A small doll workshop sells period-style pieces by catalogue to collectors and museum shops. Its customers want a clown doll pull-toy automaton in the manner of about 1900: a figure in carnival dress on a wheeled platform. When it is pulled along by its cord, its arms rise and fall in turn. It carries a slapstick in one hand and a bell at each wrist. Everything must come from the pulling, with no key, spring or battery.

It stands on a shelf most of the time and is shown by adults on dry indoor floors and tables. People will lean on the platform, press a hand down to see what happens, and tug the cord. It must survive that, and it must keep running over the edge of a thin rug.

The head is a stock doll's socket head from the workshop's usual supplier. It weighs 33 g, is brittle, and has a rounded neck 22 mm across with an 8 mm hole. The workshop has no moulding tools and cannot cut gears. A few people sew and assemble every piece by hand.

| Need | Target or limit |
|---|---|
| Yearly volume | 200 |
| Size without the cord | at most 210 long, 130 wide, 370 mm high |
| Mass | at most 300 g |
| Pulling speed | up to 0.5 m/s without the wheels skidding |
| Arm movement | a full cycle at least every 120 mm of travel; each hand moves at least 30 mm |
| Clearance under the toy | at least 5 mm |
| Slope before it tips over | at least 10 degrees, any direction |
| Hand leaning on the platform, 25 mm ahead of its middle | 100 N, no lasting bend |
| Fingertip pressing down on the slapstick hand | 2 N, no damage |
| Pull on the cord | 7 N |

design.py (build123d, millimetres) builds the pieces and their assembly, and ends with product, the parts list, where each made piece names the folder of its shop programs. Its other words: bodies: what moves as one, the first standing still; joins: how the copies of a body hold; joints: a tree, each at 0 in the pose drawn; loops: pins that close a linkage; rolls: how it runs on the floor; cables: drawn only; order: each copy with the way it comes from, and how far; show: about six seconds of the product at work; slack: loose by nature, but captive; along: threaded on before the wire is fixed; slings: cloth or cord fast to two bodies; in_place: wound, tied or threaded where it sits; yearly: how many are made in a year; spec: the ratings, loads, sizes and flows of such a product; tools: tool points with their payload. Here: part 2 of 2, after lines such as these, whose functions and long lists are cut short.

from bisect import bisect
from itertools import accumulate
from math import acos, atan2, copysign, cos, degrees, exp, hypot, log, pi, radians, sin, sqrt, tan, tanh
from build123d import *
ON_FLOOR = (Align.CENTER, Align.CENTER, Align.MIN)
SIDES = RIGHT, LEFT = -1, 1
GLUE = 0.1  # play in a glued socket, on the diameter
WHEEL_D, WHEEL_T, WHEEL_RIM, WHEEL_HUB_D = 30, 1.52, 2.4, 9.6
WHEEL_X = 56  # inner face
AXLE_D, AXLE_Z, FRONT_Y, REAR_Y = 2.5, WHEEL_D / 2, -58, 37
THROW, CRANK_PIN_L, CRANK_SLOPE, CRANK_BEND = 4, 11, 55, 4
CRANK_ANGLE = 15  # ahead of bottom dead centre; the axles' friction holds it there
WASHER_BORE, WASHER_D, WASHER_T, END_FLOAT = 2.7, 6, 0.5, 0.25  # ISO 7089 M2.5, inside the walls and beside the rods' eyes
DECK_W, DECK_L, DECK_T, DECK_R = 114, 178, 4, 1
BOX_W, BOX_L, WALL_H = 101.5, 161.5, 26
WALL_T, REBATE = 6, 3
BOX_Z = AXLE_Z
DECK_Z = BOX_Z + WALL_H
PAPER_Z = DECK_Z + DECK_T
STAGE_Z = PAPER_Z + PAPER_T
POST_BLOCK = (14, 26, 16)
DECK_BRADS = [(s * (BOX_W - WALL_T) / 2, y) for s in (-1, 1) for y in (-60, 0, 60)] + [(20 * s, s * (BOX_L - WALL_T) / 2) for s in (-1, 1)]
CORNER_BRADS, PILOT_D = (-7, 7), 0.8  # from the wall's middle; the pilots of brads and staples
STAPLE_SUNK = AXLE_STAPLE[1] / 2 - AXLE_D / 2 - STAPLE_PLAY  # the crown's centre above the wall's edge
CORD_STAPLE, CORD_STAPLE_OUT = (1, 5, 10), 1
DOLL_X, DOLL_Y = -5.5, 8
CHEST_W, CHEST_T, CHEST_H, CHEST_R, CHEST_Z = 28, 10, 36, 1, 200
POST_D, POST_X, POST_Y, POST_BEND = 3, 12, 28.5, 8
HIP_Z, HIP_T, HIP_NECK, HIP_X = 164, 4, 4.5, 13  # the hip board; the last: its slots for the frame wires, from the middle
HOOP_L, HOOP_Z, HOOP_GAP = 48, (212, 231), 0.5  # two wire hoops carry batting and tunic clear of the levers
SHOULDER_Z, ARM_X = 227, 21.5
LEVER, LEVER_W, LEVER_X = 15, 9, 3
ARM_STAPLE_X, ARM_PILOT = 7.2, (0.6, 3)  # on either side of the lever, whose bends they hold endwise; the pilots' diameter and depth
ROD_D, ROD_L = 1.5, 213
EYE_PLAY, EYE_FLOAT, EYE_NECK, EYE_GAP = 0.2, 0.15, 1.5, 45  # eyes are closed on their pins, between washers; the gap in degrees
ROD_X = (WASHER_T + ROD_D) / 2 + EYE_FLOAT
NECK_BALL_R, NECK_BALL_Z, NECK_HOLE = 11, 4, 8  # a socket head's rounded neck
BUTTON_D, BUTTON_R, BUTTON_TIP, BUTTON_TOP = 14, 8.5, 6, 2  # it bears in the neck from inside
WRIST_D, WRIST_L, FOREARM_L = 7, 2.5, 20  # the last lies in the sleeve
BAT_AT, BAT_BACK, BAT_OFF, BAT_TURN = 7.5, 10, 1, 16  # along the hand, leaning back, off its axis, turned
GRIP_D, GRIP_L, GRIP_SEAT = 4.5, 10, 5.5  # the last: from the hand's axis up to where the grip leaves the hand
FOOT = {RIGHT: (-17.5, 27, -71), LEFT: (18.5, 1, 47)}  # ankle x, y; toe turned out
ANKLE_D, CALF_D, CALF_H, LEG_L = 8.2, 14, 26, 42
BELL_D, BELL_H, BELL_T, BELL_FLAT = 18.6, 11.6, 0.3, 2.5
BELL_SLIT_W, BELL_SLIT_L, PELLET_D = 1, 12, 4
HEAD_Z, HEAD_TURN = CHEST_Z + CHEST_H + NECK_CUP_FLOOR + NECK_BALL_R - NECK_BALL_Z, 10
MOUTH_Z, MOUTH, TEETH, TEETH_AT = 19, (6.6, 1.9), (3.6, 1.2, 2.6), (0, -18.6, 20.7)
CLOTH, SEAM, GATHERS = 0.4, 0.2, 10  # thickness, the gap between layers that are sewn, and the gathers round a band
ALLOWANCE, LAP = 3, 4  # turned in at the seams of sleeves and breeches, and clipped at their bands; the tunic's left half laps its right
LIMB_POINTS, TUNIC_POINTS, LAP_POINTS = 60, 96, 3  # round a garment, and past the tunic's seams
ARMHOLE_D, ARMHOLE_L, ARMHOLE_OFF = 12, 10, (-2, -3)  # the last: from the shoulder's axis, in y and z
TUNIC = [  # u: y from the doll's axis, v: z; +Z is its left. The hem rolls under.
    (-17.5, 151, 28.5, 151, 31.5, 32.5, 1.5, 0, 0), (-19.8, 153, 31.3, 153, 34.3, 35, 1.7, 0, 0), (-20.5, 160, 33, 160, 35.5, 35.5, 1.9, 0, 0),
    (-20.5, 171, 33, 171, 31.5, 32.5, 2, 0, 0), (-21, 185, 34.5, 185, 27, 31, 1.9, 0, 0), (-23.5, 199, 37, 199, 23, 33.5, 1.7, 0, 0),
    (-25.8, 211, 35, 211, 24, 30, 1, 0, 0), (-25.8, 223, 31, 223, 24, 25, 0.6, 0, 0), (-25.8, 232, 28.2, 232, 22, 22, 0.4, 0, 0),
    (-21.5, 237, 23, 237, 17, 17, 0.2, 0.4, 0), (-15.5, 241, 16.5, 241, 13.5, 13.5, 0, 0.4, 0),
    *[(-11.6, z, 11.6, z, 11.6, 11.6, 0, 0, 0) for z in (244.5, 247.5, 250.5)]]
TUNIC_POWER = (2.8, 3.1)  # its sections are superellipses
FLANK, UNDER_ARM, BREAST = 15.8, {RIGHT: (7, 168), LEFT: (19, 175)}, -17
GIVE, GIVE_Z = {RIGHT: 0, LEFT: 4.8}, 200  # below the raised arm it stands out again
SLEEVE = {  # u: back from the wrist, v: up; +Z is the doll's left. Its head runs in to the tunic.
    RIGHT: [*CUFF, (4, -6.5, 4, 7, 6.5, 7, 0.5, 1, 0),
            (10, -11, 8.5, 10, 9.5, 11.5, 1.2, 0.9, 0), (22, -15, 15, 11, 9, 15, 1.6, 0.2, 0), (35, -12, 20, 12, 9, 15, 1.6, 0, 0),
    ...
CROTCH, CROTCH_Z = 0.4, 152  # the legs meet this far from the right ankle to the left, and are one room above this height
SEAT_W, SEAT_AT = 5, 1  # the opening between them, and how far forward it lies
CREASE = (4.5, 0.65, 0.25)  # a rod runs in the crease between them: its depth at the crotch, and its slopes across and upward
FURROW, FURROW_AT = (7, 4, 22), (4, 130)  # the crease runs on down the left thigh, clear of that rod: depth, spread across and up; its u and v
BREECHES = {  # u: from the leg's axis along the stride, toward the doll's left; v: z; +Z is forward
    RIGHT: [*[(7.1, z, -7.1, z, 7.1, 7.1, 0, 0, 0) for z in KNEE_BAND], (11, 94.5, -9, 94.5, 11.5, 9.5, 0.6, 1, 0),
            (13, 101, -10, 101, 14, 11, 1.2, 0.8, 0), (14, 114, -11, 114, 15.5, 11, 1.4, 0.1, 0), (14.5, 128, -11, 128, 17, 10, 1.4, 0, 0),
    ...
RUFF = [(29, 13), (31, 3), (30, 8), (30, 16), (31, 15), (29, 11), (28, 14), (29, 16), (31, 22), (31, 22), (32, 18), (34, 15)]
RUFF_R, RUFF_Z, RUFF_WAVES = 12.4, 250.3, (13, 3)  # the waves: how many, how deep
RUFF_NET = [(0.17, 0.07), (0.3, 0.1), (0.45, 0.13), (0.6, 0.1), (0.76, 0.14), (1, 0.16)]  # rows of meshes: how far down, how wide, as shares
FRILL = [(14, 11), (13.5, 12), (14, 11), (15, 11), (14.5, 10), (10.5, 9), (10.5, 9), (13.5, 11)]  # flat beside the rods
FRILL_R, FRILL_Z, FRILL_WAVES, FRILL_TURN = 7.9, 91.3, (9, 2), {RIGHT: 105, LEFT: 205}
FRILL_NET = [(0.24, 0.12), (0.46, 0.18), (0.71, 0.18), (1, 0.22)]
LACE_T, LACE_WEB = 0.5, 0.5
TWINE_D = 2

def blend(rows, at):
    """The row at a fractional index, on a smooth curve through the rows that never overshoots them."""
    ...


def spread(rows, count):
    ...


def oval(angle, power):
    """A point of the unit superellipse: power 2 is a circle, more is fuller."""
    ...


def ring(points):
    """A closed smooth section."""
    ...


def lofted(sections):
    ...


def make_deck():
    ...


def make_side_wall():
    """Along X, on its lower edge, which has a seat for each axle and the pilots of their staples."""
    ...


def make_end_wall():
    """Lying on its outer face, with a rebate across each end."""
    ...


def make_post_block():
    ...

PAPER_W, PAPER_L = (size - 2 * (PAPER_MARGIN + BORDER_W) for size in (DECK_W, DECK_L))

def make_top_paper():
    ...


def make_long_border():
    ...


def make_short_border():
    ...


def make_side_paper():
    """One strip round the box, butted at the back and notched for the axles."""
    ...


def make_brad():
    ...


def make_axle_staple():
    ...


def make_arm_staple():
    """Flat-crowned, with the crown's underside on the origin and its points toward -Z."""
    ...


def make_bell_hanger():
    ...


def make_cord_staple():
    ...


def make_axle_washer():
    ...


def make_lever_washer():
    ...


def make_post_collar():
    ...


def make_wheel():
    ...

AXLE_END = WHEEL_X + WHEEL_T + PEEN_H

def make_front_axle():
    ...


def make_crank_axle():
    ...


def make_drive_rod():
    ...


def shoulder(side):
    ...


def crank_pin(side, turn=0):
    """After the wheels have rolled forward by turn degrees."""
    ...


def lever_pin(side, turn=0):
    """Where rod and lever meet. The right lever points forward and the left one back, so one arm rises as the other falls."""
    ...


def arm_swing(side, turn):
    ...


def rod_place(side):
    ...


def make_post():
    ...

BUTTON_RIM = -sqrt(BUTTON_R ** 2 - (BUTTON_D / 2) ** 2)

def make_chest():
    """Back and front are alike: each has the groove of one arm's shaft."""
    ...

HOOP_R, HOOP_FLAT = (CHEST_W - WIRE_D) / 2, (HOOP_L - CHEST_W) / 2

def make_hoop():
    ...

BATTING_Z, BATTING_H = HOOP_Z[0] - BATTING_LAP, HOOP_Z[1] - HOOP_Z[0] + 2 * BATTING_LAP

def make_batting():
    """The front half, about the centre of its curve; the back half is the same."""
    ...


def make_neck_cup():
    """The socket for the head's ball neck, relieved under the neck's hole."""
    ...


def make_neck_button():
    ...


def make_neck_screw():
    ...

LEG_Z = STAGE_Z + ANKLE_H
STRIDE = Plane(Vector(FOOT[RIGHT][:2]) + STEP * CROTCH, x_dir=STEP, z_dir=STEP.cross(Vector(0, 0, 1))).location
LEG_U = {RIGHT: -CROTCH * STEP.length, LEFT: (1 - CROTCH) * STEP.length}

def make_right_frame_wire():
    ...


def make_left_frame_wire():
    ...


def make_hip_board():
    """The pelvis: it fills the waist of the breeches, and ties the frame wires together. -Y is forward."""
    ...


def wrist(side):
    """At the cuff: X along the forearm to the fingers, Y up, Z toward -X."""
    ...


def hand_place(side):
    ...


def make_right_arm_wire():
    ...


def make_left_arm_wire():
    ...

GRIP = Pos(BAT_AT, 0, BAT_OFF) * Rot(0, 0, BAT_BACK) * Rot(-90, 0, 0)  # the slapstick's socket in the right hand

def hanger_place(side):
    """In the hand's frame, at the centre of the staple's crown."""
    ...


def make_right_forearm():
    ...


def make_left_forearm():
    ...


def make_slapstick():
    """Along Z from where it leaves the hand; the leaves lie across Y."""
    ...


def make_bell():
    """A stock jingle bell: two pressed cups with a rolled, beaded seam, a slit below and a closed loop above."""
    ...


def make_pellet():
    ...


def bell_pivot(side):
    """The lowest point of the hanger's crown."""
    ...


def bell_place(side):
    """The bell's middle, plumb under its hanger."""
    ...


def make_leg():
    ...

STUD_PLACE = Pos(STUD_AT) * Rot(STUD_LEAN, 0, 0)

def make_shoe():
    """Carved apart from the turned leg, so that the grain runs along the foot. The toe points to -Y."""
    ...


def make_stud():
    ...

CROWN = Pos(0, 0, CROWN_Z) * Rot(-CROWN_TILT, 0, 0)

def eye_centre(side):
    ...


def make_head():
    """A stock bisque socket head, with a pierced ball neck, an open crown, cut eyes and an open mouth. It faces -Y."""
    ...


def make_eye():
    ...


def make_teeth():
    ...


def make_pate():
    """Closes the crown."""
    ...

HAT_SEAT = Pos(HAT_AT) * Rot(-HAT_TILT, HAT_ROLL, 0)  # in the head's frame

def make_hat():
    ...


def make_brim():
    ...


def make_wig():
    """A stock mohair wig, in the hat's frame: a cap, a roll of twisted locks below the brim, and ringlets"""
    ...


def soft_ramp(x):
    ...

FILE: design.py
def evenly(points, steps):
    """Points at even steps along a line of points, eased so that the cloth has no sharp crease."""
    run = [0, *accumulate((b - a).length for a, b in zip(points, points[1:]))]
    spots = [(bisect(run, s := run[-1] * k / steps) - 1, s) for k in range(1, steps)]
    even = [points[0], *(points[i] + (points[i + 1] - points[i]) * ((s - run[i]) / (run[i + 1] - run[i])) for i, s in spots), points[-1]]
    return [even[0], *((a + b * 4 + c) / 6 for a, b, c in zip(even, even[1:], even[2:])), even[-1]]


def held(value, limit):
    """Cloth that is pressed back to a limit, with a soft edge."""
    return value - soft_ramp(4 * (value - limit)) / 4


def drape_ring(row, along, count, waves, twist, pressed, full=(2, 2)):
    """The inside of a garment at one row, as a ring of points from its seam over +Z and back under -Z."""
    ua, va, ub, vb, over, under, depth, gathers, shift = row
    wide, steps, points = hypot(ub - ua, vb - va) / 2, 160, []
    for half, high, power in ((1, over, full[0]), (-1, under, full[1])):
        deep, line = depth * min(1, high / 9), []
        for t in (j * pi / steps for j in range(steps + 1)):
            p, q = oval(t, 2 + (power - 2) * min(1, 2 * deep))
            wave = 0.75 * sin(2 * waves * t + twist * along + 1.1 * sin(2 * t + 5 * along) + half) + 0.5 * sin(waves * t - 2.5 * twist * along)
            fold = (deep * wave * abs(sin(t)) ** 0.5 + gathers / 2 * half * sin(GATHERS * t)) * sin(pi / 2 * min(1, 2 * sin(t))) ** 2
            across = (1 - p - fold * cos(t) / wide) / 2
            line.append(pressed(ua + (ub - ua) * across, va + (vb - va) * across, shift + half * (high * q + fold * sin(t))))
        points += evenly(line, count // 2)[::half][:-1]
    return points


def drape(rows, *more):
    count = 3 * len(rows) - 2
    return [drape_ring(row, k / (count - 1), *more) for k, row in enumerate(spread(rows, count))]


def outward(grid):
    """For each point of a drape, the step within its ring that leads 1 mm out from the cloth."""
    steps = []
    for k, points in enumerate(grid):
        quarter = len(points) // 4
        square = (points[quarter] - points[0]).cross(points[2 * quarter] - points[0]).normalized()
        steps.append([])
        for j, point in enumerate(points):
            out = (points[(j + 1) % len(points)] - points[j - 1]).cross(square).normalized()
            runs = [grid[n][j] - point if 0 <= n < len(grid) else square for n in (k - 1, k + 1)]
            steps[-1].append(out * min(hypot(1, run.dot(out) / run.dot(square)) for run in runs))
    return steps


def strip(inside, outside):
    """The section between two curves."""
    return Face(Wire([inside, Edge.make_line(inside @ 1, outside @ 1), outside, Edge.make_line(outside @ 0, inside @ 0)]))


def curve(points):
    """Through all but the first and the last point, which give its ends their direction."""
    ends = (points[2] - points[0]) / 2, (points[-1] - points[-3]) / 2
    return Edge.make_spline(points[1:-1], ends, parameters=list(range(len(points) - 2)), scale=False)


def tube_sections(grid, limb_d):
    """For each ring of a sleeve or a leg: its inside and outside curves, which stop short of the seam, and where the allowances end."""
    for points, outs in zip(grid, outward(grid)):
        curves = []
        for closed in (ring(points).edge(), ring([point + out * CLOTH for point, out in zip(points, outs)]).edge()):
            start = (CLOTH + SEAM / 2) / closed.length
            curves.append(curve(closed.positions([(start + (1 - 2 * start) * j / len(points)) % 1 for j in range(-1, len(points) + 2)])))
        across = points[len(points) // 2] - points[0]
        yield *curves, (curves[0] @ 0 + curves[0] @ 1) / 2 + across.normalized() * min(ALLOWANCE, (across.length - limb_d - GLUE) / 2)


def tube(grid, limb_d):
    """One piece of cloth, with a plain seam whose allowances are folded inside."""
    sections = []
    for inside, outside, tip in tube_sections(grid, limb_d):
        edges = [inside, outside]
        for t, toward_seam in ((0, Vector(0, 0, -CLOTH)), (1, Vector(0, 0, CLOTH))):
            root, end = inside @ t, Vector(tip.X, tip.Y, (inside @ t).Z)
            edges += Wire.make_polygon([root, end, end + toward_seam, root + toward_seam], close=False).edges()
            edges.append(Edge.make_three_point_arc(root + toward_seam, root + (toward_seam + outside @ t - root) * 0.7, outside @ t))
        sections.append(Face(Wire(edges)))
    return lofted(sections)


def flank(side, u, v):
    """How far the tunic may stand out beside an arm."""
    back, low = UNDER_ARM[side]
    give = GIVE[side] * tanh(0.12 * soft_ramp(GIVE_Z - v))
    return FLANK + give + 1.8 * soft_ramp(u - back) + 0.9 * soft_ramp(low - v) - 0.55 * soft_ramp(BREAST - u)


def tunic_drape():
    def pressed(u, v, z):
        side = int(copysign(1, z))
        return Vector(u, v, side * held(abs(z), flank(side, u, v)))
    return drape(TUNIC, TUNIC_POINTS, 5.5, 4, pressed, TUNIC_POWER)


def sleeve_drape(side):
    """It lies on the tunic's flank."""
    def pressed(u, v, z):
        at = (sleeve_place(side) * Pos(u, v, 0)).position
        room = ARM_X - FLANK - 2 * CLOTH - SEAM + 0.55 * soft_ramp(BREAST - at.Y + DOLL_Y)
        return Vector(u, v, -side * held(-side * z, room))
    return drape(SLEEVE[side], LIMB_POINTS, 3, 6, pressed)


def breeches_drape(side):
    """Above the crotch the legs lie flat on each other."""
    def pressed(u, v, z):
        u = -side * held(-side * (u + LEG_U[side]), -CLOTH - SEAM / 2)
        furrow = FURROW[0] * (side == LEFT) * exp(-((u - FURROW_AT[0]) / FURROW[1]) ** 2 - ((v - FURROW_AT[1]) / FURROW[2]) ** 2)
        return Vector(u, v, held(z, CREASE[0] + CREASE[1] * abs(u) + CREASE[2] * abs(v - CROTCH_Z) - furrow))
    return drape(BREECHES[side], LIMB_POINTS, 3.5, 5 * side, pressed)


TUNIC_PLACE = Plane((DOLL_X, DOLL_Y, 0), x_dir=(0, 1, 0), z_dir=(1, 0, 0)).location


def sleeve_place(side):
    return wrist(side) * Rot(0, 180, 0)


def armhole(side, place):
    """In a garment's frame: on the flank, with its +Z toward the doll's left."""
    centre = Vector(DOLL_X + side * FLANK, shoulder(side).Y + ARMHOLE_OFF[0], SHOULDER_Z + ARMHOLE_OFF[1])
    return place.inverse() * Pos(centre) * Rot(0, 90, 0)


def tunic_curves(side, out):
    """Across one half and past both seams, so far out from its inside. There the left half is lifted over the right."""
    grid, half = tunic_drape(), TUNIC_POINTS // 2
    steps = range(-LAP_POINTS - 1, half + LAP_POINTS + 2)
    lifts = [(CLOTH + SEAM) * (side == LEFT) * sin(pi / 2 * max(0, min(1, 2 - min(j, half - j) / LAP_POINTS))) ** 2 for j in steps]
    return [curve([points[k := (j + half * (side == RIGHT)) % TUNIC_POINTS] + outs[k] * (lift + out) for j, lift in zip(steps, lifts)])
            for points, outs in zip(grid, outward(grid))]


def tunic(side):
    with BuildPart() as part:
        loft([strip(*pair) for pair in zip(tunic_curves(side, 0), tunic_curves(side, CLOTH))])
        split(bisect_by=Plane((0, 0, -side * LAP / 2), z_dir=(0, 0, side)))
        with Locations(armhole(side, TUNIC_PLACE)):
            Cylinder(ARMHOLE_D / 2, ARMHOLE_L, mode=Mode.SUBTRACT)
    return part.part


def make_right_tunic():
    return tunic(RIGHT)


def make_left_tunic():
    return tunic(LEFT)


def sleeve(side):
    with BuildPart() as part:
        add(tube(sleeve_drape(side), WRIST_D))
        with Locations(armhole(side, sleeve_place(side))):
            Cylinder(ARMHOLE_D / 2, ARMHOLE_L, mode=Mode.SUBTRACT)
    return part.part


def make_right_sleeve():
    return sleeve(RIGHT)


def make_left_sleeve():
    return sleeve(LEFT)


SEAT = Pos(0, CROTCH_Z + ALLOWANCE, SEAT_AT) * Rot(-90, 0, 0)  # the opening between the legs, along its +Z


def breeches(side):
    """One leg with its half of the seat. What is left of the flat between the legs is their seam's allowance."""
    with BuildPart() as part:
        add(tube(breeches_drape(side), CALF_D))
        with Locations(SEAT):
            Box(4 * ALLOWANCE, SEAT_W, CROTCH_Z, align=ON_FLOOR, mode=Mode.SUBTRACT)
    return part.part


def make_right_breeches():
    return breeches(RIGHT)


def make_left_breeches():
    return breeches(LEFT)


def lace(edge, radius, waves, net):
    """Bought lace, gathered on a thread of this radius round Z. It falls in waves, and its ends meet at +X."""
    count, depth = waves

    def at(turn, down):
        reach, drop = blend([edge[-1], *edge, *edge[:2]], 1 + turn * len(edge))
        wave = depth / 2 * down * sin(2 * pi * count * turn) / hypot(reach - radius, drop)
        r = radius + (reach - radius) * down * (1.4 - 0.4 * down) + wave * drop
        return Vector(r * cos(2 * pi * turn), r * sin(2 * pi * turn), -drop * down * (0.6 + 0.4 * down) + wave * (reach - radius))

    def normal(turn, down):
        return (at(turn, down + 0.01) - at(turn, down)).cross(at(turn + 0.001, down) - at(turn, down)).normalized()

    sections = []
    for turn in (0.998 * k / (6 * count) for k in range(6 * count + 1)):
        around = Vector(-sin(2 * pi * turn), cos(2 * pi * turn))
        out = (at(turn, 1) - at(turn, 0)).cross(around).normalized()
        lines = [[at(turn, down) + out * (s * LACE_T / 2) for down in (0, 0.5, 1)] for s in (-1, 1)]
        sections.append(strip(*(Edge.make_spline(line, parameters=[0, 1, 2]) for line in lines)))
    meshes = []
    for down, share in net:
        run = 0
        for turn in (k / 1000 for k in range(8, 988)):
            d = round(share * (at(turn, 1) - at(turn, 0)).length, 1)
            run -= (at(turn + 0.001, down) - at(turn, down)).length
            if run < 0:
                meshes.append(Solid.make_cylinder(d / 2, 6 * LACE_T, Plane(at(turn, down), z_dir=normal(turn, down)).offset(-3 * LACE_T)))
                run = 1.1 * d + LACE_WEB
    with BuildPart() as part:
        loft(sections)
        add(meshes, mode=Mode.SUBTRACT, clean=False)
    return part.part


def make_ruff():
    return lace(RUFF, RUFF_R, RUFF_WAVES, RUFF_NET)


def make_knee_frill():
    return lace(FRILL, FRILL_R, FRILL_WAVES, FRILL_NET)


# ================================================================ assembly
CRANK = Pos(0, REAR_Y, AXLE_Z) * Rot(-CRANK_ANGLE, 0, 0)
HEAD_PLACE = Pos(DOLL_X, DOLL_Y, HEAD_Z) * Rot(0, 0, HEAD_TURN)
WASHER_X = BOX_W / 2 - WALL_T - END_FLOAT
EYE_X = ROD_D / 2 + EYE_FLOAT  # from a rod's middle to the washer beside it

if __name__ == "__main__":
    side_wall, end_wall, brad, wheel, axle_washer = make_side_wall(), make_end_wall(), make_brad(), make_wheel(), make_axle_washer()
    long_border, short_border, axle_staple, arm_staple = make_long_border(), make_short_border(), make_axle_staple(), make_arm_staple()
    rod, leg, shoe, stud, frill, glass_eye = make_drive_rod(), make_leg(), make_shoe(), make_stud(), make_knee_frill(), make_eye()
    lever_washer, hoop, batting, hanger, bell, pellet = make_lever_washer(), make_hoop(), make_batting(), make_bell_hanger(), make_bell(), make_pellet()
    axle_ends = [(s, y) for y in (FRONT_Y, REAR_Y) for s in SIDES]
    assembly = Compound(children=[
        Pos(0, 0, DECK_Z) * make_deck(),  # Deck-1
        *[Pos(s * (BOX_W - WALL_T) / 2, 0, BOX_Z) * Rot(0, 0, 90) * side_wall for s in SIDES],  # Side wall
        *[Pos(0, e * BOX_L / 2, BOX_Z + WALL_H / 2) * Rot(90 * e, 0, 0) * end_wall for e in (-1, 1)],  # End wall
        Pos(POST_X, POST_Y, DECK_Z - POST_BLOCK[2] / 2) * make_post_block(),  # Post block-1
        *[Pos(s * (BOX_W - WALL_T) / 2, e * BOX_L / 2, BOX_Z + WALL_H / 2 + z) * Rot(-90 * e, 0, 0) * brad for e in (-1, 1) for s in SIDES for z in CORNER_BRADS],  # Brad
        *[Pos(x, y, PAPER_Z) * brad for x, y in DECK_BRADS],  # Brad
        Pos(0, 0, PAPER_Z) * make_top_paper(),  # Top paper-1
        *[Pos(s * PAPER_W / 2, 0, PAPER_Z) * Rot(0, 0, -90 * s) * long_border for s in SIDES],  # Long border
        *[Pos(0, s * PAPER_L / 2, PAPER_Z) * Rot(0, 0, 90 - 90 * s) * short_border for s in (-1, 1)],  # Short border
        Pos(0, 0, BOX_Z) * make_side_paper(),  # Side paper-1
        Pos(0, -DECK_L / 2 - CORD_STAPLE_OUT, DECK_Z + DECK_T / 2) * make_cord_staple(),  # Cord staple-1
        Pos(0, FRONT_Y, AXLE_Z) * make_front_axle(),  # Front axle-1
        CRANK * make_crank_axle(),  # Crank axle-1
        *[Pos(s * WHEEL_X, y, AXLE_Z) * Rot(0, 90 * s, 0) * wheel for s, y in axle_ends],  # Wheel
        *[Pos(s * WASHER_X, y, AXLE_Z) * Rot(0, -90 * s, 0) * axle_washer for s, y in axle_ends],  # Axle washer
        *[CRANK * Pos(k * (ROD_X + EYE_X + WASHER_T / 2) - WASHER_T / 2, 0, -THROW) * Rot(0, 90, 0) * axle_washer for k in (0, *SIDES)],  # Axle washer
        *[Pos(s * (BOX_W - WALL_T) / 2, y, BOX_Z + STAPLE_SUNK) * Rot(0, 0, 90) * Rot(90, 0, 0) * axle_staple for s, y in axle_ends],  # Axle staple
        *[rod_place(s) * rod for s in SIDES],  # Drive rod
        Location() * make_post(),  # Post-1
        Pos(POST_X, POST_Y, STAGE_Z) * make_post_collar(),  # Post collar-1
        Pos(DOLL_X, DOLL_Y, CHEST_Z) * make_chest(),  # Chest-1
        Pos(DOLL_X, DOLL_Y, CHEST_Z + CHEST_H) * make_neck_cup(),  # Neck cup-1
        HEAD_PLACE * Pos(0, 0, NECK_BALL_Z) * make_neck_button(),  # Neck button-1
        HEAD_PLACE * Pos(0, 0, NECK_BALL_Z + BUTTON_RIM + BUTTON_TOP) * make_neck_screw(),  # Neck screw-1
        Location() * make_right_frame_wire(),  # Right frame wire-1
        Location() * make_left_frame_wire(),  # Left frame wire-1
        STRIDE * Pos(0, HIP_Z, 0) * Rot(-90, 0, 0) * make_hip_board(),  # Hip board-1
        *[Pos(DOLL_X, DOLL_Y, z) * hoop for z in HOOP_Z],  # Hoop
        *[Pos(DOLL_X, DOLL_Y, BATTING_Z) * Rot(0, 0, turn) * Pos(0, -HOOP_FLAT, 0) * batting for turn in (0, 180)],  # Batting
        *[Pos(*FOOT[s][:2], LEG_Z) * leg for s in SIDES],  # Leg
        *[Pos(*FOOT[s][:2], STAGE_Z) * Rot(0, 0, FOOT[s][2]) * shoe for s in SIDES],  # Shoe
        *[Pos(*FOOT[s][:2], STAGE_Z) * Rot(0, 0, FOOT[s][2]) * STUD_PLACE * stud for s in SIDES],  # Stud
        Pos(shoulder(RIGHT)) * make_right_arm_wire(),  # Right arm wire-1
        Pos(shoulder(LEFT)) * make_left_arm_wire(),  # Left arm wire-1
        *[Pos(lever_pin(s)) * Rot(0, 90 * e, 0) * Pos(0, 0, EYE_X) * lever_washer for s in SIDES for e in (-1, 1)],  # Lever washer
        *[Pos(DOLL_X + s * LEVER_X + e * ARM_STAPLE_X, DOLL_Y + s * CHEST_T / 2, SHOULDER_Z) * Rot(-90 * s, 0, 90) * arm_staple for s in SIDES for e in (-1, 1)],  # Arm staple
        hand_place(RIGHT) * make_right_forearm(),  # Right forearm-1
        hand_place(LEFT) * make_left_forearm(),  # Left forearm-1
        hand_place(RIGHT) * GRIP * Pos(0, 0, GRIP_SEAT) * Rot(0, 0, BAT_TURN) * make_slapstick(),  # Slapstick-1
        *[hand_place(s) * hanger_place(s) * hanger for s in SIDES],  # Bell hanger
        *[bell_place(s) * bell for s in SIDES],  # Bell
        *[bell_place(s) * Pos(0, 0, BELL_T + (PELLET_D - BELL_H) / 2) * pellet for s in SIDES],  # Pellet
        HEAD_PLACE * make_head(),  # Head-1
        *[HEAD_PLACE * Pos(eye_centre(s)) * glass_eye for s in SIDES],  # Eye
        HEAD_PLACE * Pos(TEETH_AT) * make_teeth(),  # Teeth-1
        HEAD_PLACE * CROWN * make_pate(),  # Pate-1
        HEAD_PLACE * HAT_SEAT * make_wig(),  # Wig-1
        HEAD_PLACE * HAT_SEAT * make_hat(),  # Hat-1
        HEAD_PLACE * HAT_SEAT * make_brim(),  # Brim-1
        TUNIC_PLACE * make_right_tunic(),  # Right tunic-1
        TUNIC_PLACE * make_left_tunic(),  # Left tunic-1
        sleeve_place(RIGHT) * make_right_sleeve(),  # Right sleeve-1
        sleeve_place(LEFT) * make_left_sleeve(),  # Left sleeve-1
        STRIDE * make_right_breeches(),  # Right breeches-1
        STRIDE * make_left_breeches(),  # Left breeches-1
        Pos(DOLL_X, DOLL_Y, RUFF_Z) * make_ruff(),  # Ruff-1
        *[Pos(*FOOT[s][:2], FRILL_Z) * Rot(0, 0, FRILL_TURN[s]) * frill for s in SIDES],  # Knee frill
    ])


def copies(name, *numbers):
    return [f"{name}-{n}" for n in numbers or (1,)]


def made(material, finish, **more):
    return {"material": material, "finish": finish, **more}


OCHRE, OLIVE, ECRU, IRON, FLESH = "#b98a38 fabric", "#4f472c fabric", "#a88a44 fabric", "blackened steel", "#d2a478 paint"
JINGLE_BELL = "jingle bell 19 mm, pressed brass, with loop and pellet"

pieces = {
    "Deck": made("plywood", "#c2542e paint"),
    "Side wall": made("pine", "pine"),
    "End wall": made("pine", "pine"),
    "Post block": made("pine", "pine"),
    "Top paper": made("card", "#a87a2a paper"),
    "Long border": made("card", "#9c9a78 paper"),
    "Short border": made("card", "#9c9a78 paper"),
    "Side paper": made("card", "#96762a paper"),
    "Wheel": made("steel DC01", IRON),
    "Front axle": made("cold-heading steel C10C", IRON, set=True),
    "Crank axle": made("cold-heading steel C10C", IRON, set=True),
    "Drive rod": made("mild steel S235", IRON),
    "Post": made("steel C45", IRON),
    "Chest": made("beech", "beech"),
    "Neck cup": made("beech", "beech"),
    "Neck button": made("beech", "beech"),
    "Right frame wire": made("mild steel S235", IRON),
    "Left frame wire": made("mild steel S235", IRON),
    "Hip board": made("plywood", "plywood"),
    "Hoop": made("mild steel S235", IRON),
    "Batting": made("felt", "#e4dcc8 felt"),
    "Leg": made("maple", "#b8a858 paint"),
    "Shoe": made("maple", "#221c70 paint"),
    "Right arm wire": made("spring steel", IRON),
    "Left arm wire": made("spring steel", IRON),
    "Right forearm": made("maple", FLESH),
    "Left forearm": made("maple", FLESH),
    "Slapstick": made("pine", "#524416 paint"),
    "Pate": made("felt", "#b8a888 felt"),
    "Hat": made("felt", "#b07420 felt"),
    "Brim": made("felt", "#b07420 felt"),
    "Right tunic": made("fabric", OLIVE),
    "Left tunic": made("fabric", OCHRE),
    "Right sleeve": made("fabric", OCHRE),
    "Left sleeve": made("fabric", OLIVE),
    "Right breeches": made("fabric", OCHRE),
    "Left breeches": made("fabric", OLIVE),
}
for name, piece in pieces.items():
    piece["folder"] = name.lower().replace(" ", "_")
pieces |= {
    "Brad": {"bought": "nail 1 x 15, lost head 1.5, steel", "material": "mild steel wire", "finish": "bright steel", "grams": 0.09},
    "Axle staple": {"bought": "wire staple 1 x 12, round crown 4", "material": "mild steel wire", "finish": IRON, "grams": 0.16},
    "Arm staple": {"bought": "staple 71/6, crown 9.2 x leg 6, upholstery", "material": "zinc steel", "finish": "zinc steel", "grams": 0.063},
    "Bell hanger": {"bought": "wire staple 1 x 10, round crown 2.4", "material": "brass", "finish": "brass", "grams": 0.13},
    "Cord staple": {"bought": "wire staple 1 x 13, round crown 5", "material": "mild steel wire", "finish": IRON, "grams": 0.17},
    "Stud": {"bought": "brass nail 1.2 x 6, round head 2.4", "material": "brass", "finish": "brass", "grams": 0.067},
    "Neck screw": {"bought": "WOOD 2.5x25"},
    "Axle washer": {"bought": "ISO7089 M2.5"},
    "Lever washer": {"bought": "plain washer 1.7 x 4 x 0.3", "material": "mild steel", "finish": "zinc steel", "grams": 0.024},
    "Post collar": {"bought": "ISO7089 M3", "finish": IRON},
    # Bells, lace, porcelain, glass and hair come from their own trades, by stock size.
    "Bell": {"bought": JINGLE_BELL, "material": "brass", "finish": "brass", "grams": 2.2},
    "Pellet": {"bought": JINGLE_BELL, "material": "mild steel", "finish": "bright steel", "grams": 0.26, "rattles": True},
    "Ruff": {"bought": "cotton lace trimming 25 mm wide, 250 mm", "material": "cotton fabric", "finish": ECRU, "grams": 0.6},
    "Knee frill": {"bought": "cotton lace trimming 12 mm wide, 120 mm", "material": "cotton fabric", "finish": ECRU, "grams": 0.15},
    "Head": {"bought": "bisque doll's socket head, size 15/0", "material": "porcelain", "finish": "#e2c4b4 paint", "grams": 33},
    "Eye": {"bought": "blown glass doll's eye 12 mm", "material": "glass", "finish": "#2c3644 plastic", "grams": 0.8},
    "Teeth": {"bought": "porcelain doll's teeth 3.6 mm", "material": "porcelain", "finish": "white paint", "grams": 0.03},
    "Wig": {"bought": "curled mohair doll's wig, 130 mm", "material": "mohair on fabric", "finish": "#b89c58 felt", "grams": 3},
}

X, UP, DOWN = [1, 0, 0], [0, 0, 1], [0, 0, -1]
HANDS = ((RIGHT, "Right", 1), (LEFT, "Left", 2))
AXLES = (("front axle", "Front axle-1", FRONT_Y, (1, 2)), ("rear axle", "Crank axle-1", REAR_Y, (3, 4)))


def way(place, direction):
    """A direction of a placed piece, in the product's frame."""
    return list((place * Pos(direction)).position - place.position)


def put(names, direction, travel):
    return {"put": names, "from": list(direction), "travel": travel}


def wheelset(body, shaft, y, numbers):
    """Each wheel is pressed to its shoulder and peened, with the wire gripped just behind it.
    The washers go on loose, and are soldered only once the axle lies in its seats"""
    on_crank = [{"put": copies("Axle washer", n), "along": shaft} for n in (5, 6, 7) if y == REAR_Y]
    return [{"group": body, "steps": [
        {"put": [shaft]}, *on_crank,
        *[put(copies(name, n), (s, 0, 0), 20) for name in ("Axle washer", "Wheel") for s, n in zip(SIDES, numbers)]]},
        put([f"@{body}"], DOWN, 30), put(copies("Axle staple", *numbers), DOWN, 15)]


def arm_wire(side, hand, n):
    """The washers are slid over the bends to the lever's pin, and soldered on either side of the rod's eye."""
    shaft = f"{hand} arm wire-1"
    return [{"group": f"arm {n}", "steps": [{"put": [shaft]}, *[{"put": copies("Lever washer", k), "along": shaft} for k in (2 * n - 1, 2 * n)[::-side]]]},
            put([f"@arm {n}"], (0, side, 0), 70), put(copies("Arm staple", 2 * n - 1, 2 * n), (0, side, 0), 20)]


def hung_bell(side, n):
    return [{"group": f"bell {n}", "steps": [{"put": [f"Bell-{n}", f"Pellet-{n}"]}, {"put": copies("Bell hanger", n), "in_place": "threaded"}]},
            put([f"@bell {n}"], way(hand_place(side) * hanger_place(side), (0, -1, 0)), 20)]


TWINE = [  # from the short end, hitched round itself and over the staple's crown, then in two loops to the long end
    (43, -130, 9), (37, -126, 14), (28, -118, 24), (20, -104, 31), (8, -97, 36), (3.5, -94, 38),
    (1.5, -91, 38.5), (-1.5, -90.5, 38.5), (-2.5, -93, 39), (-1, -95.5, 39.5), (0.5, -95, 42), (0.5, -94, 44.5), (0, -92, 44.5), (0, -91, 42.5),
    (0, -92, 39.5), (-0.5, -94, 36), (-2, -98, 31), (-10, -106, 24), (-15, -113, 14), (-20, -126, 6), (-31, -139, 1.5), (-33, -153, 1), (-24, -165, 1),
    (-8, -170, 3), (6, -169, 8), (13, -158, 16), (12, -142, 22), (7, -123, 27), (-2, -108, 29), (-18, -104, 25), (-33, -114, 14), (-43, -135, 6),
    (-40, -157, 2), (-27, -172, 1), (-7, -175, 1), (12, -164, 4), (22, -146, 15), (23, -132, 26), (15, -122, 36), (12, -106, 45), (20, -75, 48),
    (36, -32, 47)]

product = {
    "name": "Clown pull-toy automaton",
    "yearly": 200,
    "pieces": pieces,
    "bodies": {
        "frame": ["Deck-1"],
        **{body: [shaft, *copies("Wheel", *numbers), *copies("Axle washer", *numbers, *(5, 6, 7) * (y == REAR_Y))] for body, shaft, y, numbers in AXLES},
        **{f"{hand.lower()} rod": copies("Drive rod", n) for _, hand, n in HANDS},
        **{f"{hand.lower()} arm": [*(f"{hand} {part}-1" for part in ("arm wire", "forearm", "sleeve")), *copies("Lever washer", 2 * n - 1, 2 * n),
                                   f"Bell hanger-{n}", *["Slapstick-1"] * (side == RIGHT)] for side, hand, n in HANDS},
        **{f"{hand.lower()} bell": [f"Bell-{n}", f"Pellet-{n}"] for _, hand, n in HANDS},
    },
    "joins": [
        *[[f"Side wall-{a}", f"End wall-{b}", "glue"] for a in (1, 2) for b in (1, 2)],
        *[["Deck-1", other, "glue"] for other in (*copies("Side wall", 1, 2), *copies("End wall", 1, 2), "Post block-1", "Top paper-1",
                                                  *copies("Long border", 1, 2), *copies("Short border", 1, 2))],
        *[["Side paper-1", wall, "glue"] for wall in (*copies("Side wall", 1, 2), *copies("End wall", 1, 2))],
        *[[shaft, f"Wheel-{n}", how] for _, shaft, _, numbers in AXLES for n in numbers for how in ("press", "stake")],
        *[[shaft, f"Axle washer-{n}", "solder"] for _, shaft, _, numbers in AXLES for n in numbers],
        *[["Crank axle-1", washer, "solder"] for washer in copies("Axle washer", 6, 7)],  # the one between the eyes runs loose
        ["Post-1", "Post block-1", "glue"], ["Post-1", "Post collar-1", "glue"],
        *[["Chest-1", other, "glue"] for other in ("Post-1", "Neck cup-1", "Hoop-1", "Hoop-2", "Right frame wire-1", "Left frame wire-1")],
        *[[f"Batting-{n}", other, "glue"] for n in (1, 2) for other in ("Chest-1", "Hoop-1", "Hoop-2")],
        *[join for _, hand, n in HANDS for join in (
            [f"{hand} frame wire-1", f"Leg-{n}", "glue"], [f"Leg-{n}", f"Shoe-{n}", "glue"], [f"Shoe-{n}", "Top paper-1", "glue"],
            [f"{hand} frame wire-1", "Hip board-1", "glue"],
            [f"{hand} arm wire-1", f"{hand} forearm-1", "glue"],
            *[[f"{hand} arm wire-1", washer, "solder"] for washer in copies("Lever washer", 2 * n - 1, 2 * n)],
            [f"{hand} sleeve-1", f"{hand} forearm-1", "glue"], [f"{hand} sleeve-1", f"{hand} tunic-1", "sew"],
            [f"{hand} breeches-1", f"Leg-{n}", "glue"], [f"{hand} breeches-1", "Hip board-1", "glue"], [f"{hand} breeches-1", f"Knee frill-{n}", "sew"],
            [f"{hand} tunic-1", "Neck cup-1", "glue"], [f"{hand} tunic-1", "Ruff-1", "sew"],
            [f"Eye-{n}", "Head-1", "glue"])],
        ["Right tunic-1", "Left tunic-1", "sew"], ["Right breeches-1", "Left breeches-1", "sew"], ["Slapstick-1", "Right forearm-1", "glue"],
        *[["Head-1", other, "glue"] for other in ("Neck cup-1", "Teeth-1", "Pate-1", "Wig-1")],
        ["Hat-1", "Wig-1", "glue"], ["Hat-1", "Brim-1", "sew"],
    ],
    "joints": [
        *[{"name": body, "type": "hinge", "on": "frame", "moves": body, "at": [0, y, AXLE_Z], "axis": X} for body, _, y, _ in AXLES],
        *[joint for side, hand, _ in HANDS for h in [hand.lower()] for joint in (
            {"name": f"{h} crank eye", "type": "hinge", "on": "rear axle", "moves": f"{h} rod", "at": list(crank_pin(side)), "axis": X},
            {"name": f"{h} shoulder", "type": "hinge", "on": "frame", "moves": f"{h} arm", "at": list(shoulder(side)), "axis": X},
            # A bell's eye hangs in a loop and swings every way
            {"name": f"{h} bell swing", "type": "hinge", "on": f"{h} arm", "moves": f"{h} bell", "at": list(bell_pivot(side)), "axis": X, "slack": True})],
    ],
    "loops": [{"between": [f"{hand.lower()} rod", f"{hand.lower()} arm"], "at": list(lever_pin(side)), "axis": X} for side, hand, _ in HANDS],
    "rolls": {"along": [0, -1, 0], "wheels": [[body, f"Wheel-{n}"] for body, _, _, numbers in AXLES for n in numbers[:1]]},
    # Nothing is electric: the one cable is the twine, knotted to the staple, with a long and a short end.
    "cables": [{"d": TWINE_D, "finish": "#b8923c fabric", "through": [["frame", list(point)] for point in TWINE]}],
    # A sleeve is sewn into its armhole and gathered at the wrist, and folds as the arm swings.
    "slings": [[f"{hand} sleeve-1", "frame", f"{hand.lower()} arm"] for _, hand, _ in HANDS],
    "order": [
        {"put": ["Side wall-1", "Side wall-2"]},
        *[step for e, n in ((-1, 1), (1, 2)) for step in (put(copies("End wall", n), (0, e, 0), 20), put(copies("Brad", *range(4 * n - 3, 4 * n + 1)), (0, e, 0), 20))],
        put(["Deck-1"], UP, 20), put(copies("Brad", *range(9, 9 + len(DECK_BRADS))), UP, 20), put(["Post block-1"], DOWN, 30),
        put(["Top paper-1"], UP, 10), put(copies("Long border", 1, 2), UP, 10), put(copies("Short border", 1, 2), UP, 10),
        put(["Side paper-1"], DOWN, 30),  # it is wrapped round the box as it is pasted
        put(["Cord staple-1"], (0, -1, 0), 15),
        *[step for axle_set in AXLES for step in wheelset(*axle_set)],
        {"group": "figure", "steps": [
            {"put": ["Chest-1"]}, put(["Neck cup-1"], UP, 15),
            *[step for hand in HANDS for step in arm_wire(*hand)],
            *[{"put": copies("Hoop", n), "in_place": "opened"} for n in (1, 2)],
            put(["Right frame wire-1", "Left frame wire-1"], DOWN, 20), put(["Post-1"], DOWN, 20), put(["Post collar-1"], DOWN, 20),
            put(["Hip board-1"], way(STRIDE, UP), 30),
            *[step for side, hand, n in HANDS for step in (
                put([f"Leg-{n}"], DOWN, 20), {"put": [f"{hand} breeches-1"], "in_place": "tied"},  # sewn up round the leg, and drawn in at the knee
                put([f"Knee frill-{n}"], DOWN, 50), put([f"Shoe-{n}"], DOWN, 15),
                put([f"Stud-{n}"], way(Rot(0, 0, FOOT[side][2]) * STUD_PLACE, UP), 10))]]},
        put(["@figure"], UP, 30),
        *[{"put": copies("Drive rod", n), "in_place": "opened"} for n in (1, 2)],
        *[put(copies("Batting", n), (0, side, 0), 30) for side, _, n in HANDS],
        *[{"put": [f"{hand} tunic-1"], "in_place": "threaded"} for _, hand, _ in HANDS],  # its armhole passes over the bare arm wire
        *[step for side, hand, n in HANDS for step in (
            {"put": [f"{hand} forearm-1"], "path": [way(hand_place(side), (0, 0, side * 8)), way(hand_place(side), (50, 0, 0))]},
            {"put": [f"{hand} sleeve-1"], "along": f"{hand} forearm-1"})],  # drawn over the hand, and then gathered
        put(["Ruff-1"], UP, 40),
        {"group": "head", "steps": [
            {"put": ["Head-1"]},
            *[{"put": copies("Eye", n), "path": [way(HEAD_PLACE, (-4 * side, 12, 0)), [0, 0, 40]]} for side, _, n in HANDS],
            {"put": ["Teeth-1"], "path": [way(HEAD_PLACE, (0, 18, 0)), [0, 0, 50]]}]},
        put(["@head"], UP, 30),
        {"put": ["Neck button-1"], "path": [[0, 0, 15], way(HEAD_PLACE, (0, 3, 0)), [0, 0, 55]]}, put(["Neck screw-1"], UP, 90),
        put(["Pate-1"], way(HEAD_PLACE * CROWN, UP), 20),
        *[put([name], way(HEAD_PLACE * HAT_SEAT, UP), 60) for name in ("Wig-1", "Hat-1", "Brim-1")],
        put(["Slapstick-1"], way(hand_place(RIGHT) * GRIP, UP), 20),
        *[step for side, _, n in HANDS for step in hung_bell(side, n)],
    ],
    "show": [{"move": {"roll": pi * WHEEL_D * turn / 360, **{f"{hand.lower()} bell swing": -arm_swing(side, turn) for side, hand, _ in HANDS}},
              "seconds": 0.5, "steady": True} for turn in range(90, 1081, 90)],
    "tools": [{"on": "Right forearm-1", "at": list((hand_place(RIGHT) * GRIP).position), "payload_kg": 0.007},
              {"on": "Left forearm-1", "at": list(bell_pivot(LEFT)), "payload_kg": 0.002}],
    # A collector's piece, with a brittle head and small bells.
    "spec": {"size": [DECK_L, 2 * AXLE_END, 336], "grams": 250,
             "loads": [{"on": "Deck-1", "newtons": 100, "way": DOWN, "at": [0, -25, PAPER_Z]},  # a hand leaning on it
                       {"on": "Right forearm-1", "newtons": 2, "way": DOWN},  # a fingertip
                       {"on": "Cord staple-1", "newtons": 7, "way": [0, -1, 0]}]},  # three times the toy's weight on the twine
}
